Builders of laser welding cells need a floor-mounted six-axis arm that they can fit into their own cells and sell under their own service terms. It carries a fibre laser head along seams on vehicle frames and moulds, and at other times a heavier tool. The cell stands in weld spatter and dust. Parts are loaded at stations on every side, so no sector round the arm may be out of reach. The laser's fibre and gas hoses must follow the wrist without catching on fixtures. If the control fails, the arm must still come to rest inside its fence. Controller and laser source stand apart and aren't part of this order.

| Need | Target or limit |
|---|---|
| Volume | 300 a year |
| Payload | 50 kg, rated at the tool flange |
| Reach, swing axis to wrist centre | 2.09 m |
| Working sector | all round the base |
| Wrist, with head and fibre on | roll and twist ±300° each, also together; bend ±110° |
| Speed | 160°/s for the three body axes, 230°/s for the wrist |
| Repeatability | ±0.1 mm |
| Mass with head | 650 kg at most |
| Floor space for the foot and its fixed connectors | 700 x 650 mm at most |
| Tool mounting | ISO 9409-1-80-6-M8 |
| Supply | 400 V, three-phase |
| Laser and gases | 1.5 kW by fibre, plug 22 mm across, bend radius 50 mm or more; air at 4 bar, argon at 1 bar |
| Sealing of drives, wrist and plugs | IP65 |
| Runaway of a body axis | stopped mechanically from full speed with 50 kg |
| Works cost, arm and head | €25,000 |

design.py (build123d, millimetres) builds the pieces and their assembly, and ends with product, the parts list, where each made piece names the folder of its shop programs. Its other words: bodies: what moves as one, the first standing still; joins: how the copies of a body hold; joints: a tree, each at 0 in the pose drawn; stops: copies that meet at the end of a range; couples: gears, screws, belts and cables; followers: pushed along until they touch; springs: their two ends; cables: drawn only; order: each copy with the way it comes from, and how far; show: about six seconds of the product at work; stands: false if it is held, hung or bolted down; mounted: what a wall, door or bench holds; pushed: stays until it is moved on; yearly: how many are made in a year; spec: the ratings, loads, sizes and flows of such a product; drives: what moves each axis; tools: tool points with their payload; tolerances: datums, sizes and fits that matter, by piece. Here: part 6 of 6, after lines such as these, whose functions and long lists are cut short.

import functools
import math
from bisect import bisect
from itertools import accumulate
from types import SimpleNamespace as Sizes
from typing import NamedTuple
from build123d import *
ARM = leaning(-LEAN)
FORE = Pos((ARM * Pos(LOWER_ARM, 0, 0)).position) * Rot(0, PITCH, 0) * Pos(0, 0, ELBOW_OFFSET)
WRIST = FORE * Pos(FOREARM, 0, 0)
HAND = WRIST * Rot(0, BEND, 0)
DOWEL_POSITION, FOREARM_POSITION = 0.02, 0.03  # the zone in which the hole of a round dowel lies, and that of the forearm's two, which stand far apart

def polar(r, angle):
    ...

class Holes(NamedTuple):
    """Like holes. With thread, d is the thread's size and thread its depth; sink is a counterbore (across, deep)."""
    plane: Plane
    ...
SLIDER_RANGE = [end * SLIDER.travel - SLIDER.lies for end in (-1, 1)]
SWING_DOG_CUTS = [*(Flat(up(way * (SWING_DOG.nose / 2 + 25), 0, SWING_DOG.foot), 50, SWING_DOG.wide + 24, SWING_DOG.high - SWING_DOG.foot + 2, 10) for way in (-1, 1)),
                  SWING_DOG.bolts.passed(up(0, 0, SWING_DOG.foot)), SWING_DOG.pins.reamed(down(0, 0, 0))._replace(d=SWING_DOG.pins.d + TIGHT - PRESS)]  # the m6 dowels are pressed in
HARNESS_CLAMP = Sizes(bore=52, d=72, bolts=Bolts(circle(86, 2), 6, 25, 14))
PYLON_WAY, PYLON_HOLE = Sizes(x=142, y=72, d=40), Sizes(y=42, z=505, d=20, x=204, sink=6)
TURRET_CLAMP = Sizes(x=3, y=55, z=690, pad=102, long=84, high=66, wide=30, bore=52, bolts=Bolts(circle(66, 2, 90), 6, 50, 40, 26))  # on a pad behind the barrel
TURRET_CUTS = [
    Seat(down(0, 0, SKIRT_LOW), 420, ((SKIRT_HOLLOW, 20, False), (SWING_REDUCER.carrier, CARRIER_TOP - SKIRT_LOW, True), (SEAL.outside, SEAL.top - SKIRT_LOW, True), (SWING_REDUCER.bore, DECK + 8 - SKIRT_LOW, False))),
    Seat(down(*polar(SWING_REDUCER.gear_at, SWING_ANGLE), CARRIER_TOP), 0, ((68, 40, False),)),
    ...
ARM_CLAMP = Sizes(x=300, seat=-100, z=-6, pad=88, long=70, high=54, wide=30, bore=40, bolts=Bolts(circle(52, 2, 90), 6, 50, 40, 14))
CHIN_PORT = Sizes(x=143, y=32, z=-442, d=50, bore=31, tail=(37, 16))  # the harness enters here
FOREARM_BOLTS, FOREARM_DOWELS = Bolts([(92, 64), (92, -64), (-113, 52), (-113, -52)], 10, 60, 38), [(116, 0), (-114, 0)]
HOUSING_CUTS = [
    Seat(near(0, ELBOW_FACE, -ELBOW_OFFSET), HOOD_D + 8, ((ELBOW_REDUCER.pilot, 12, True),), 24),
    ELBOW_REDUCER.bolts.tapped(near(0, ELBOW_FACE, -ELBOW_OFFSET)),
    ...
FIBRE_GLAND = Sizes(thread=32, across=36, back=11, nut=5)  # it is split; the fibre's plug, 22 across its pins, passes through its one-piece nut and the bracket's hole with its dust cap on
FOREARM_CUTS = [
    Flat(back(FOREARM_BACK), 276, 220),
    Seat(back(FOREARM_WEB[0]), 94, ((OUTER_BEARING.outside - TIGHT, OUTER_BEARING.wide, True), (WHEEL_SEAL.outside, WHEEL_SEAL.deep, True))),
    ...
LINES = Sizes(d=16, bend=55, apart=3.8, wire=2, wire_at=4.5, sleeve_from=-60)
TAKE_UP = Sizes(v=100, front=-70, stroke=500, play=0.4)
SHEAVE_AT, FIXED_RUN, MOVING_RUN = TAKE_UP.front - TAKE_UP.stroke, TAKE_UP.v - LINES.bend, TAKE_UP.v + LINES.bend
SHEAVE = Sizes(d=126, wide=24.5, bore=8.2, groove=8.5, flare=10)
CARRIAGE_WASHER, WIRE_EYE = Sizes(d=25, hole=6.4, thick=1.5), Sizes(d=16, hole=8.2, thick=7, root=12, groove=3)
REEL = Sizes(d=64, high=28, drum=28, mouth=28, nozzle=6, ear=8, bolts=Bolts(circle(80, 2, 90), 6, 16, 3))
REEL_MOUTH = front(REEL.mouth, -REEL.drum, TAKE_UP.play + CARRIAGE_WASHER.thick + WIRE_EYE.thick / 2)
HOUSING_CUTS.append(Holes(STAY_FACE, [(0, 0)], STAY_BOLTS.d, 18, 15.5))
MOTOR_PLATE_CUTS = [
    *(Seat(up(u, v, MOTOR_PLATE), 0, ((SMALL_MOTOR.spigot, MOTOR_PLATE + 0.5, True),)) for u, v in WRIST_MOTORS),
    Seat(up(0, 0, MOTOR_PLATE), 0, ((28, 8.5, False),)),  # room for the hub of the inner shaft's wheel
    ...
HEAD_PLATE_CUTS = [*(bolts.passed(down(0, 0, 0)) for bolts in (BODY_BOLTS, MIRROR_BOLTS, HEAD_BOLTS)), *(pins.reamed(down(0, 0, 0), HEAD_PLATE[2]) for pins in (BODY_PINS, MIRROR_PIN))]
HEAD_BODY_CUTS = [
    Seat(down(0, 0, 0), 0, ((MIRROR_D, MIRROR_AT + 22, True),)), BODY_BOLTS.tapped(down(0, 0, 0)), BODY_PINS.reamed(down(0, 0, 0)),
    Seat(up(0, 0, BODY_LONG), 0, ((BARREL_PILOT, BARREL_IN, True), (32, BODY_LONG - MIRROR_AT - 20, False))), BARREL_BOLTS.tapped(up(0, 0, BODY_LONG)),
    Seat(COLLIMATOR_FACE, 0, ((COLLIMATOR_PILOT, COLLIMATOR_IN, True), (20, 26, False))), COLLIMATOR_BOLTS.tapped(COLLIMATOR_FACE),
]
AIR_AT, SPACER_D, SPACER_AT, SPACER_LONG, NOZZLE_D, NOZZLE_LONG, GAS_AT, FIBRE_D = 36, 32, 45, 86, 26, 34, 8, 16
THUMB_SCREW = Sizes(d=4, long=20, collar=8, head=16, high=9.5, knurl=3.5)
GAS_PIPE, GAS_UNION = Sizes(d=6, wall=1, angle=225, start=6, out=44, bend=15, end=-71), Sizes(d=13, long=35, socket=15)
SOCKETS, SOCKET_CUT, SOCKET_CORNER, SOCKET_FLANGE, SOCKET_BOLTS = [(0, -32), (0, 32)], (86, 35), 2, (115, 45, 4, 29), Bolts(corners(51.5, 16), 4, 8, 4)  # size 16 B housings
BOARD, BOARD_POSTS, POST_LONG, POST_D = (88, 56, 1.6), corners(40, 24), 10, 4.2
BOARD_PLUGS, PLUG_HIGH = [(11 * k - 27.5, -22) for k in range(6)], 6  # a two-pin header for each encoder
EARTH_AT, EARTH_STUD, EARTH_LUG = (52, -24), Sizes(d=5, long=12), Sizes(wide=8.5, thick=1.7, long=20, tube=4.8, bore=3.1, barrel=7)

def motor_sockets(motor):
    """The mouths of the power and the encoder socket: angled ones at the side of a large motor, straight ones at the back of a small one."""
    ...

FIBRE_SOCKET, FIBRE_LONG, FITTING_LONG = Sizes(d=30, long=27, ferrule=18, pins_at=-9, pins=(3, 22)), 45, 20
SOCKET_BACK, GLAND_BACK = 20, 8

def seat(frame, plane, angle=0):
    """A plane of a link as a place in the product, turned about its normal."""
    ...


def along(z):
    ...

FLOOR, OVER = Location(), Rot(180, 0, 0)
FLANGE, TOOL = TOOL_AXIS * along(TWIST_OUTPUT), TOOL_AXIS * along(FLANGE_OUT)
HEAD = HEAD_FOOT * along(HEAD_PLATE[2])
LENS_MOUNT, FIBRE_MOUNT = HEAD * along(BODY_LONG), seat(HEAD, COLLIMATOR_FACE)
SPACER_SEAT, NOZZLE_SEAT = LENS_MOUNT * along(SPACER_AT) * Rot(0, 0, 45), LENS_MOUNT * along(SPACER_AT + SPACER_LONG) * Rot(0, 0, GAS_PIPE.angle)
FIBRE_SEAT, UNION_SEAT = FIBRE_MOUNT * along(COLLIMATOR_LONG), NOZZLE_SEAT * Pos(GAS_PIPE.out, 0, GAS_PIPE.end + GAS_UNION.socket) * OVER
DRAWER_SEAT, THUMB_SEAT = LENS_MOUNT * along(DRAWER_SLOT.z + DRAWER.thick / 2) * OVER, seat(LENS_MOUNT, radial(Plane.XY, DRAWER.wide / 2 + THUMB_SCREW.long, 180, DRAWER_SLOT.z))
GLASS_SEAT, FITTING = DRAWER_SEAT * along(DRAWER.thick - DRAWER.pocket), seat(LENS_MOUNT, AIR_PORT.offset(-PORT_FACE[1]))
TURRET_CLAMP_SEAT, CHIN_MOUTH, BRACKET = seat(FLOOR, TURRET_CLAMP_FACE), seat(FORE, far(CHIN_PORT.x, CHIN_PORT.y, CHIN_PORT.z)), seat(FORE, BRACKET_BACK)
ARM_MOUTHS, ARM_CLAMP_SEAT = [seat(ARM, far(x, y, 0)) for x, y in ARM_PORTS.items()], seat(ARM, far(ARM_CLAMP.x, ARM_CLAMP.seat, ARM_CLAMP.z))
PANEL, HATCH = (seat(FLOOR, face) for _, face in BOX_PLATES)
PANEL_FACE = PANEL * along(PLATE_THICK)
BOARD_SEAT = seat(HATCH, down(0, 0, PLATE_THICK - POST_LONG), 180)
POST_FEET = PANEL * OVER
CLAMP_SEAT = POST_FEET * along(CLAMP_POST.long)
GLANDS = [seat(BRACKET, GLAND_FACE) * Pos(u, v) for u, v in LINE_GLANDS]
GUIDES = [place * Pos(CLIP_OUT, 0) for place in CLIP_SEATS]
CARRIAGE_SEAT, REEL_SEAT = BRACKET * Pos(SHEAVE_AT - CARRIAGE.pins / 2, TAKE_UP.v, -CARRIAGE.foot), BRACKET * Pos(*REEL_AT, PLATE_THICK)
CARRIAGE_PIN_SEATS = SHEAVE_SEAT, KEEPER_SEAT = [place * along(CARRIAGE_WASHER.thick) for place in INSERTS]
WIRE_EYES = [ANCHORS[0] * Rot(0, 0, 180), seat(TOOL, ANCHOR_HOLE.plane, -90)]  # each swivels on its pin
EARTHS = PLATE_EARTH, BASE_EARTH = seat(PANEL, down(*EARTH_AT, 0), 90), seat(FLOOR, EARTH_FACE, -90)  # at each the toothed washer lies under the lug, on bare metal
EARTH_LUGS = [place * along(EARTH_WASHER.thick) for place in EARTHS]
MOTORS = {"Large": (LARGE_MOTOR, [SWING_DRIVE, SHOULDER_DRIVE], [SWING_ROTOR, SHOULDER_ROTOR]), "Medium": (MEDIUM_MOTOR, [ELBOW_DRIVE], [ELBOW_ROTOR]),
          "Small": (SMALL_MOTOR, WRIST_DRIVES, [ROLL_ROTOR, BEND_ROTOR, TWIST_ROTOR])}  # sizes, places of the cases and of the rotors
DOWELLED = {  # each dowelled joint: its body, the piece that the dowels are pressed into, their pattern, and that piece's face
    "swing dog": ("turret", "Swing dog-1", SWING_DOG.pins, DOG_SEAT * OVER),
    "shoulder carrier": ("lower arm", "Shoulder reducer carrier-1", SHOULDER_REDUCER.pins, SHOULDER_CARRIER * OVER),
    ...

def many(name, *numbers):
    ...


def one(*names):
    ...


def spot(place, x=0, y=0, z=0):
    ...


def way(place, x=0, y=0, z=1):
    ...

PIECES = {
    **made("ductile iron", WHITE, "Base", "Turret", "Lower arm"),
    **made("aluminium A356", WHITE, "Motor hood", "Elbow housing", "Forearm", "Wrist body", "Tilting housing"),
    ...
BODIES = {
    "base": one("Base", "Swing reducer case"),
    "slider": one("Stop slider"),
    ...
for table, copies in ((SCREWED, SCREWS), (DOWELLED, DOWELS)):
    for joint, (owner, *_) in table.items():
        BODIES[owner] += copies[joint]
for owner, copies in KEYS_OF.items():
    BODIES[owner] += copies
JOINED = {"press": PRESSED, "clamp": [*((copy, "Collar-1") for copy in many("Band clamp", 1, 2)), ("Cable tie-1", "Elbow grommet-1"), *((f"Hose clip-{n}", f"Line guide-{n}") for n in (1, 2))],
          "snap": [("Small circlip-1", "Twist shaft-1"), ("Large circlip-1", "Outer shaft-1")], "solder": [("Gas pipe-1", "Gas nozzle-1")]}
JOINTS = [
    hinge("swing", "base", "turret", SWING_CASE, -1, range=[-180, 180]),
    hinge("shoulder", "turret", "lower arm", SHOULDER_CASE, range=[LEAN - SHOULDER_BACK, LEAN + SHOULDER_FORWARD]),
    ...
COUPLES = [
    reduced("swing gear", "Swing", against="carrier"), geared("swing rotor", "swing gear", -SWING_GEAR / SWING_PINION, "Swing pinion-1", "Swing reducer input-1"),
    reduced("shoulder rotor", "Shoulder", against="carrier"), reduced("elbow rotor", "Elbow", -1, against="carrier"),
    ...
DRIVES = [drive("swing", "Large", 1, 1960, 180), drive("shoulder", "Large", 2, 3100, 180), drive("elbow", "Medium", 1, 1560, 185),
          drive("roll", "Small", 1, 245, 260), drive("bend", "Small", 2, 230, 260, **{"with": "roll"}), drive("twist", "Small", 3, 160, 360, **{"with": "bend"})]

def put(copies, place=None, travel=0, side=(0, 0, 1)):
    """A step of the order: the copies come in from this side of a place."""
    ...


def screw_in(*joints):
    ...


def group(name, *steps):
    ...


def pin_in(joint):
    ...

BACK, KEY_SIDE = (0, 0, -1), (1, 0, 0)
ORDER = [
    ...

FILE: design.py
    group("head", put("Head body-1"), put("Mirror-1", HEAD, 100, BACK), pin_in("head body"), pin_in("mirror"), put("Head plate-1", HEAD, 10, BACK), *screw_in("head body", "mirror"),
          put("@lens barrel", HEAD, 10), *screw_in("lens barrel"), put("@collimator", FIBRE_MOUNT, 20), put(one("Fibre socket", "Fibre plug"), FIBRE_MOUNT, 10), *screw_in("collimator"),
          put("Slotted spacer-1", HEAD, 20), *screw_in("spacer"), put("@nozzle", HEAD, 15), *screw_in("nozzle"), put("Push-in fitting-1", FITTING, 10),
          put("@drawer", DRAWER_SEAT, 55, (0, 1, 0)), put("Thumb screw-1", THUMB_SEAT, THUMB_SCREW.long + 2)),
    put("@head", TOOL, 20), *screw_in("head plate"),

    group("panel", put("Connector plate-1"), put("Earth stud-1", PANEL, 14), put(many("Panel socket", 1, 2), PANEL, 25), *screw_in("sockets"),
          *(put(copy, PLATE_EARTH, 10) for copy in one("Toothed washer", "Earth lug", "Earth nut")),
          put(many("Clamp post", 1, 2), POST_FEET, 10), put("Harness clamp-1", CLAMP_SEAT, 10), *screw_in("harness clamp")),
    put("@panel", PANEL, 145), *screw_in("panel"), put("Toothed washer-2", BASE_EARTH, 70), put("Earth lug-2", BASE_EARTH, 70), *screw_in("earth"),
    group("battery cover", put("Battery cover-1"), put(many("Standoff", 1, 2, 3, 4), HATCH, 14), put("Battery board-1", BOARD_SEAT, 10), *screw_in("board")),
    put("@battery cover", HATCH, 30), *screw_in("battery cover"),
]


def route(*stations, across=(0, 1, 0)):
    """Cross-sections along a way, from stations (body, link, point, direction); the bundle doesn't twist between them."""
    planes, across = [], Vector(across)
    for owner, link, point, direction in stations:
        ahead = Vector(way(link, *direction)).normalized()
        across = (across - ahead * across.dot(ahead)).normalized() if not planes else turned_with(across, planes[-1][1].z_dir, ahead)
        planes.append((owner, Plane(spot(link, *point), across, ahead)))
    return planes


def turned_with(across, before, ahead):
    return across - (before + ahead) * (across.dot(ahead) / (1 + before.dot(ahead)))


def s_bend(start, end, r):
    """Stations between two points of the forearm that are both passed along x: two bends of radius r and a straight."""
    step = end - start
    aside = Vector(0, step.Y, step.Z)
    angle = math.atan2(aside.length - 2 * r, step.X) + math.asin(2 * r / math.hypot(aside.length - 2 * r, step.X))
    ahead = lambda t: Vector(math.cos(t), 0, 0) + aside.normalized() * math.sin(t)
    chord = lambda t: ahead(t / 2) * 2 * r * math.sin(t / 2)
    turns = (0, angle / 2, angle)
    return [("elbow", FORE, at, ahead(t)) for at, t in (*((start + chord(t), t) for t in turns), *((end - chord(t), t) for t in turns[::-1]))]


def point(owner, link, at, direction):
    return [owner, spot(link, *at), way(link, *Vector(direction).normalized())]


def lay(planes, u=0, v=0):
    return [point(owner, plane.location, (u, v, 0), (0, 0, 1)) for owner, plane in planes]


def plug_into(owner, mouth):
    return point(owner, mouth, (0, 0, 0), BACK)


X, Y, Z, NX, NY, NZ = (1, 0, 0), (0, 1, 0), (0, 0, 1), (-1, 0, 0), (0, -1, 0), (0, 0, -1)
RISER = route(  # up the cable tube, free to twist between the two clamps
    *(("base", CLAMP_SEAT, (0, 0, z), Z) for z in (0, HARNESS_CLAMP.bolts.grip)), ("base", FLOOR, (0, 0, 240), Z), ("turret", FLOOR, (0, 0, 478), Z),
    *(("turret", TURRET_CLAMP_SEAT, (x, 0, TURRET_CLAMP.high / 2), X) for x in (-TURRET_CLAMP.wide / 2, TURRET_CLAMP.wide / 2)))
ASIDE, CONDUIT_D = -9, 36  # the leads of axes 3 to 6 lie to one side in the riser, and go on together in a conduit
TRUNK = route(
    ("turret", RISER[-1][1].location, (ASIDE, 0, 0), Z), ("turret", FLOOR, (-130, -15, 880), (-1, -0.2, 0.6)), ("turret", FLOOR, (-380, 195, 910), (0.3, 1, -0.4)),  # a loop that reaches over the shoulder with the arm right forward, and stays wide with it back
    ("turret", FLOOR, (-220, 260, 870), (1, -0.4, 0.1)), ("lower arm", ARM, (205, -5, 75), (0.3, -1, -1)),
    *(("lower arm", ARM_CLAMP_SEAT, (x, 0, ARM_CLAMP.high / 2), X) for x in (-ARM_CLAMP.wide / 2, ARM_CLAMP.wide / 2)),
    ("lower arm", ARM, (378, -25, 78), (0, 0.8, 1)), ("lower arm", ARM, (335, 115, 235), (0, 1, 1)),  # across, outside the elbow housing's sweep
    ("lower arm", ARM, (520, 260, 410), X), ("elbow", FORE, (56, 132, -606), (0.25, -0.05, 1)),  # a loop that reaches over the elbow's hood with the forearm right back
    ("elbow", FORE, (CHIN_PORT.x, CHIN_PORT.y + CHIN_PORT.tail[1], CHIN_PORT.z), NY), ("elbow", FORE, (CHIN_PORT.x, CHIN_PORT.y - 4, CHIN_PORT.z), NY),
    ("elbow", FORE, (151, -16, -390), (0.15, 0, 1)), ("elbow", FORE, (158, -6, -280), (-0.2, 0, 1)), ("elbow", FORE, (56, -8, -140), (-1, 0, 0.1)))
LOOPS = [TRUNK[:6], TRUNK[6:12]]
ROUND_PYLON = route(("turret", FLOOR, (78, 173, 512), X), ("turret", FLOOR, (PYLON_WAY.x - 6, 112, 491), NY), ("turret", FLOOR, (PYLON_WAY.x, 68, 536), Z), across=NY)
TOOL_WAY = route(
    ("elbow", SHEAVE_SEAT, (LINES.sleeve_from - SHEAVE_AT, -LINES.bend, SHEAVE.wide / 2), NX),
    *(("carriage", SHEAVE_SEAT, (*polar(LINES.bend, angle), SHEAVE.wide / 2), (*polar(1, angle - 90), 0)) for angle in range(270, 89, -45)),
    *s_bend(*(Vector(spot(FORE.inverse() * guide)) for guide in GUIDES[::-1]), LINES.bend + 5),  # under the forearm, from guide to guide
    ("wrist", WRIST, (-255, -60, -135), (1, 0.5, 0)), ("wrist", WRIST, (-150, 20, -120), (1, 1, 0.3)), ("wrist", WRIST, (-30, 140, -45), (1, 0.6, 0.4)), across=way(BRACKET))
SOCKET_PINS = (7, -7, 21, -21, 35, -35)  # where each axis's lead leaves its socket


def from_panel(socket, axis):
    return point("base", PANEL_FACE, (SOCKET_PINS[axis - 1], SOCKETS[socket][1], -SOCKET_BACK), BACK)


def motor_lead(axis, kind, d, r, angle):
    """The power lead (kind 0) or the encoder lead (kind 1) of an axis, at its place in the bundle."""
    motor, place = [(motor, place) for motor, places, _ in MOTORS.values() for place in places][axis - 1]
    mouth, (u, v) = seat(place, motor_sockets(motor)[kind]), polar(r, angle)
    through = lay(RISER, u, v) if axis < 3 else lay(RISER[:-1], u + ASIDE, v) + lay(TRUNK, u, v)
    if axis < 3:  # over and down, behind the clamp
        x, y, z = through[-1][1]
        down_at = 170 if axis == 2 else spot(mouth)[1] + 10
        through += [point("turret", FLOOR, (x, (y + down_at) / 2, z + (down_at - y) / 2), Y), point("turret", FLOOR, (x, down_at, z), NZ), point("turret", FLOOR, (x, down_at, 600), NZ)]
    if axis == 1:
        through.append(point("turret", FLOOR, ((x + spot(mouth)[0]) / 2, down_at - 5, 595 - (x - spot(mouth)[0]) / 2), NX))
    if axis == 2:
        through += [*lay(ROUND_PYLON, 4 - 11 * kind), point("turret", mouth, (0, 0, 27), BACK)]
    if axis == 3:
        through.append(point("elbow", FORE, (2 - 13 * kind, -10, -200), NZ))
    if axis > 3:
        x, y, z = spot(FORE.inverse() * mouth)
        through += [point("elbow", FORE, (x - 20, y, -148), NX), point("elbow", FORE, (x - 68, y, -102), Z)] + [point("elbow", FORE, (x - 68, y, z - 50), Z)] * (z > 0)
    return {"d": d, "finish": "black rubber", "through": [from_panel(kind, axis), *through, plug_into("turret" if axis < 3 else "elbow", mouth)]}


def tool_line(k, d, end, *last):
    start = [point("elbow", GLANDS[k], (0, 0, z), BACK) for z in (22, -FIBRE_GLAND.back)]
    return {"d": d, "finish": "black rubber", "through": [*start, *lay(TOOL_WAY, *polar(LINES.apart, 120 * k)), *(point("flange", HAND, *row) for row in last), plug_into("flange", end)]}


def wire_end(owner, n, direction):
    return point(owner, WIRE_EYES[n], (WIRE_EYE.root / 2, 0, WIRE_EYE.thick / 2), direction)


def battery_lead(k):
    """It hangs in a loop, which lets the battery cover come 100 mm out with the board still plugged in."""
    plug = BOARD_SEAT * Pos(*BOARD_PLUGS[-1 - k], BOARD[2] + PLUG_HIGH)
    pin = PANEL_FACE * Pos(sorted(SOCKET_PINS)[k], SOCKETS[1][1] + 11, -SOCKET_BACK)
    (x, y, z), (_, to_y, to_z) = plug.position, pin.position
    loop = [point("base", FLOOR, *station) for station in (((x + 85, y, z), X), ((x + 85 + (y - to_y) / 2, (y + to_y) / 2, (z + to_z) / 2), NY), ((x + 85, to_y, to_z), NX))]
    return {"d": 3, "finish": "#c0281e plastic", "through": [point("base", plug, (0, 0, 0), Z), *loop, point("base", pin, (0, 0, 0), Z)]}

def earth_lead(lug, u, *stations):
    """From a lug to one of the power socket's two earth screws."""
    return {"d": 4, "finish": "#7fae2a plastic", "through": [point("base", lug, (EARTH_LUG.long - EARTH_LUG.wide / 2, 0, EARTH_LUG.tube / 2), X), *(point("base", PANEL, *station) for station in stations),
                                                             point("base", PANEL_FACE, (u, SOCKETS[0][1] - 11, -SOCKET_BACK), Z)]}


# Supply: the controller, in a cabinet of its own with the breakers, plugs into the two sockets on the base.
# Its stop button and the door of the cell's fence cut the drives' contactor, the brakes' 24 V and the laser.
#   400 V, three phases, from one servo drive an axis, through the power socket (40 A contacts for axes 1 to 3, 10 A for the rest); each power lead has three phases, earth and a pair for the brake
#     axes 1, 2: 22 A, 55 A peak, 4 mm2, lead 14 mm; axis 3: 11 A, 28 A peak, 2.5 mm2, lead 12 mm; axes 4, 5, 6: 3.2 A, 8 A peak, 0.75 mm2, lead 9 mm
#   24 V 5 A from the controller's brake outputs: 1.1 A to each large brake, 0.8 A to the medium one, 0.5 A to each small one
#   5 V 1.2 A and serial data from each drive's encoder input, through the signal socket and a 6.5 mm screened lead to each encoder
#   earth from the power socket, by a 4 mm2 lead to the boss in the base, by another to the stud on the connector plate, and by each power lead to its motor's case and the casting that it is screwed to
#   3.6 V 1 mA from the fused cells on the battery board, by a 3 mm lead to each encoder's pins of the signal socket: it keeps the turn counts while the power is off
#   the laser's fibre (1.5 kW, bend radius 50), air for the cross jet and shielding gas come in by the three glands on the forearm's bracket and run over the take-up to the head
#   24 V from the laser's interlock, by a pair in the fibre's sheath, to the contacts in its connector: a loose plug or a broken fibre stops the laser
# All leads are torsion cable for ±360 degrees a metre. The ties along them, and the inserts that fill the clamps round them, are not drawn
CABLES = [
    *(motor_lead(axis, 0, *row) for axis, row in enumerate(((14, 18, 35), (14, 18, -35), (12, 0, 0), (9, 10.8, 0), (9, 10.8, 104), (9, 10.8, 208)), 1)),
    *(motor_lead(axis, 1, 6.5, *row) for axis, row in enumerate(((21, 85), (21, -85), (10.8, 308), (10.8, 52), (10.8, 156), (10.8, 260)), 1)),
    tool_line(0, 6.5, FIBRE_SEAT * along(FIBRE_SOCKET.long + FIBRE_LONG), ((130, 255, 10), (1, 0.5, 0.1)), ((240, 240, 0), (1, -1, 0))),
    tool_line(1, 6, FITTING * along(FITTING_LONG), ((128, 260, 16), (1, 0.5, 0.1)), ((243, 243, 8), (1, -1, 0.3)), ((300, 90, 80), (0.6, -1, 0.4))),
    tool_line(2, 6, UNION_SEAT * along(GAS_UNION.long), ((130, 150, -60), (1, -0.2, -0.1)), ((290, 75, -70), (1, -0.7, 0.4))),
    *(battery_lead(k) for k in range(len(BOARD_PLUGS))),
    earth_lead(EARTH_LUGS[0], 28, ((52, -52, -17), NZ), ((52, -50, -36), (0, 0.3, -1)), ((40, -45, -50), (-1, 0.3, 0))),
    earth_lead(EARTH_LUGS[1], -28, ((-70, 40, -56), NY), ((-70, -15, -56), NY), ((-48, -43, -56), (1, 0, 0.1))),
    *({"d": CONDUIT_D, "finish": "black plastic", "through": lay(loop)} for loop in LOOPS),
    {"d": LINES.d, "finish": "black plastic", "through": lay(TOOL_WAY)},  # a wrap-round sleeve of braided polyamide, lashed at each end to the lines and their wire rope
    {"d": LINES.wire, "finish": "steel", "through": [wire_end("elbow", 0, X), *lay(TOOL_WAY, -LINES.wire_at), wire_end("flange", 1, NX)]},
    {"d": LINES.wire, "finish": "steel", "through": [point("elbow", seat(REEL_SEAT, REEL_MOUTH), (0, 0, 0), Z), point("carriage", KEEPER_SEAT, (-WIRE_EYE.root / 2, 0, WIRE_EYE.thick / 2), X)]},  # the reel's rope, wound in
]


def dowel_holes(cuts):
    """A piece's holes for round dowels lie so close to their places that both dowels of a joint go in together."""
    patterns = [FOREARM_DOWELS, *(pins.spots for _, _, pins, _ in DOWELLED.values() if not pins.diamond)]
    holes = [cut for cut in cuts if isinstance(cut, Holes) and cut.reamed and cut.spots in patterns]
    return {"features": [{"at": spot(cut.plane.location, u, v, -cut.depth / 2), "d": round(cut.d, 2), "position": FOREARM_POSITION if cut.spots is FOREARM_DOWELS else DOWEL_POSITION}
                         for cut in holes for u, v in cut.spots]}


TOLERANCES = {name: dowel_holes(cuts) for name, cuts in {
    "Turret": TURRET_CUTS, "Swing dog": SWING_DOG_CUTS, "Elbow housing": HOUSING_CUTS, "Motor plate": MOTOR_PLATE_CUTS, "Forearm": FOREARM_CUTS,
    "Head plate": HEAD_PLATE_CUTS, "Head body": HEAD_BODY_CUTS}.items()}

product = {
    "name": "Six-axis laser welding arm", "yearly": 300, "pieces": PIECES, "bodies": BODIES,
    "joins": [[*pair, kind] for kind, pairs in JOINED.items() for pair in pairs],
    "stops": [*({"joint": "slider", "at": end, "between": ["Stop slider-1", buffer]} for end, buffer in zip(SLIDER_RANGE, many("Swing buffer", 1, 2))),
              *({"joint": "take-up", "at": end, "between": one("Line carriage", "Line bracket")} for end in (0, TAKE_UP.stroke))],
    "springs": [{"copy": "Spring reel-1", "from": ["elbow", spot(seat(REEL_SEAT, REEL_MOUTH), z=-REEL.mouth)], "to": ["carriage", spot(seat(REEL_SEAT, REEL_MOUTH))]}],
    "followers": [{"joint": "slider", "between": one("Stop slider", "Swing dog"), "pushed": True}],
    "joints": JOINTS, "couples": COUPLES, "drives": DRIVES, "cables": CABLES, "order": ORDER, "tolerances": TOLERANCES,
    "tools": [{"on": "Tool flange-1", "at": spot(TOOL), "payload_kg": 50}],
    "stands": False, "mounted": ["Base-1"],
    "show": [
        {"move": {"swing": -25, "shoulder": 22, "elbow": -24, "bend": 26}, "seconds": 1.2},
        {"move": {"swing": 20, "shoulder": 30, "elbow": -34, "roll": 25, "twist": 45}, "seconds": 2, "steady": True},
        {"move": {"swing": 10, "shoulder": 44, "elbow": -60, "roll": -40, "bend": 50, "twist": -90}, "seconds": 1.4},
        {"move": {"swing": -95, "shoulder": -10, "elbow": -30, "roll": 0, "bend": -40, "twist": 0}, "seconds": 1.2},
        {"move": {"swing": 90, "shoulder": 0, "elbow": 0, "bend": 0}, "seconds": 1.4},
        {"move": {"swing": 0}, "seconds": 0.8}],
    "spec": {"grams": 561000,
             "ip": 65,  # of the motors, reducers, wrist and plugs; the harness's ways are open, and drain through the foot
             "volts": 400, "mates": [["Tool flange-1", "PCD 80"]],
             "flows": [{"of": "air", "bar": 4, "in": spot(FITTING, z=FITTING_LONG - 2), "out": spot(LENS_MOUNT, -29, 0, AIR_AT), "bore": 2},
                       {"of": "argon", "bar": 1, "in": spot(UNION_SEAT, z=GAS_UNION.long - 2), "out": spot(NOZZLE_SEAT, z=NOZZLE_LONG - 2), "bore": 2}]},
}
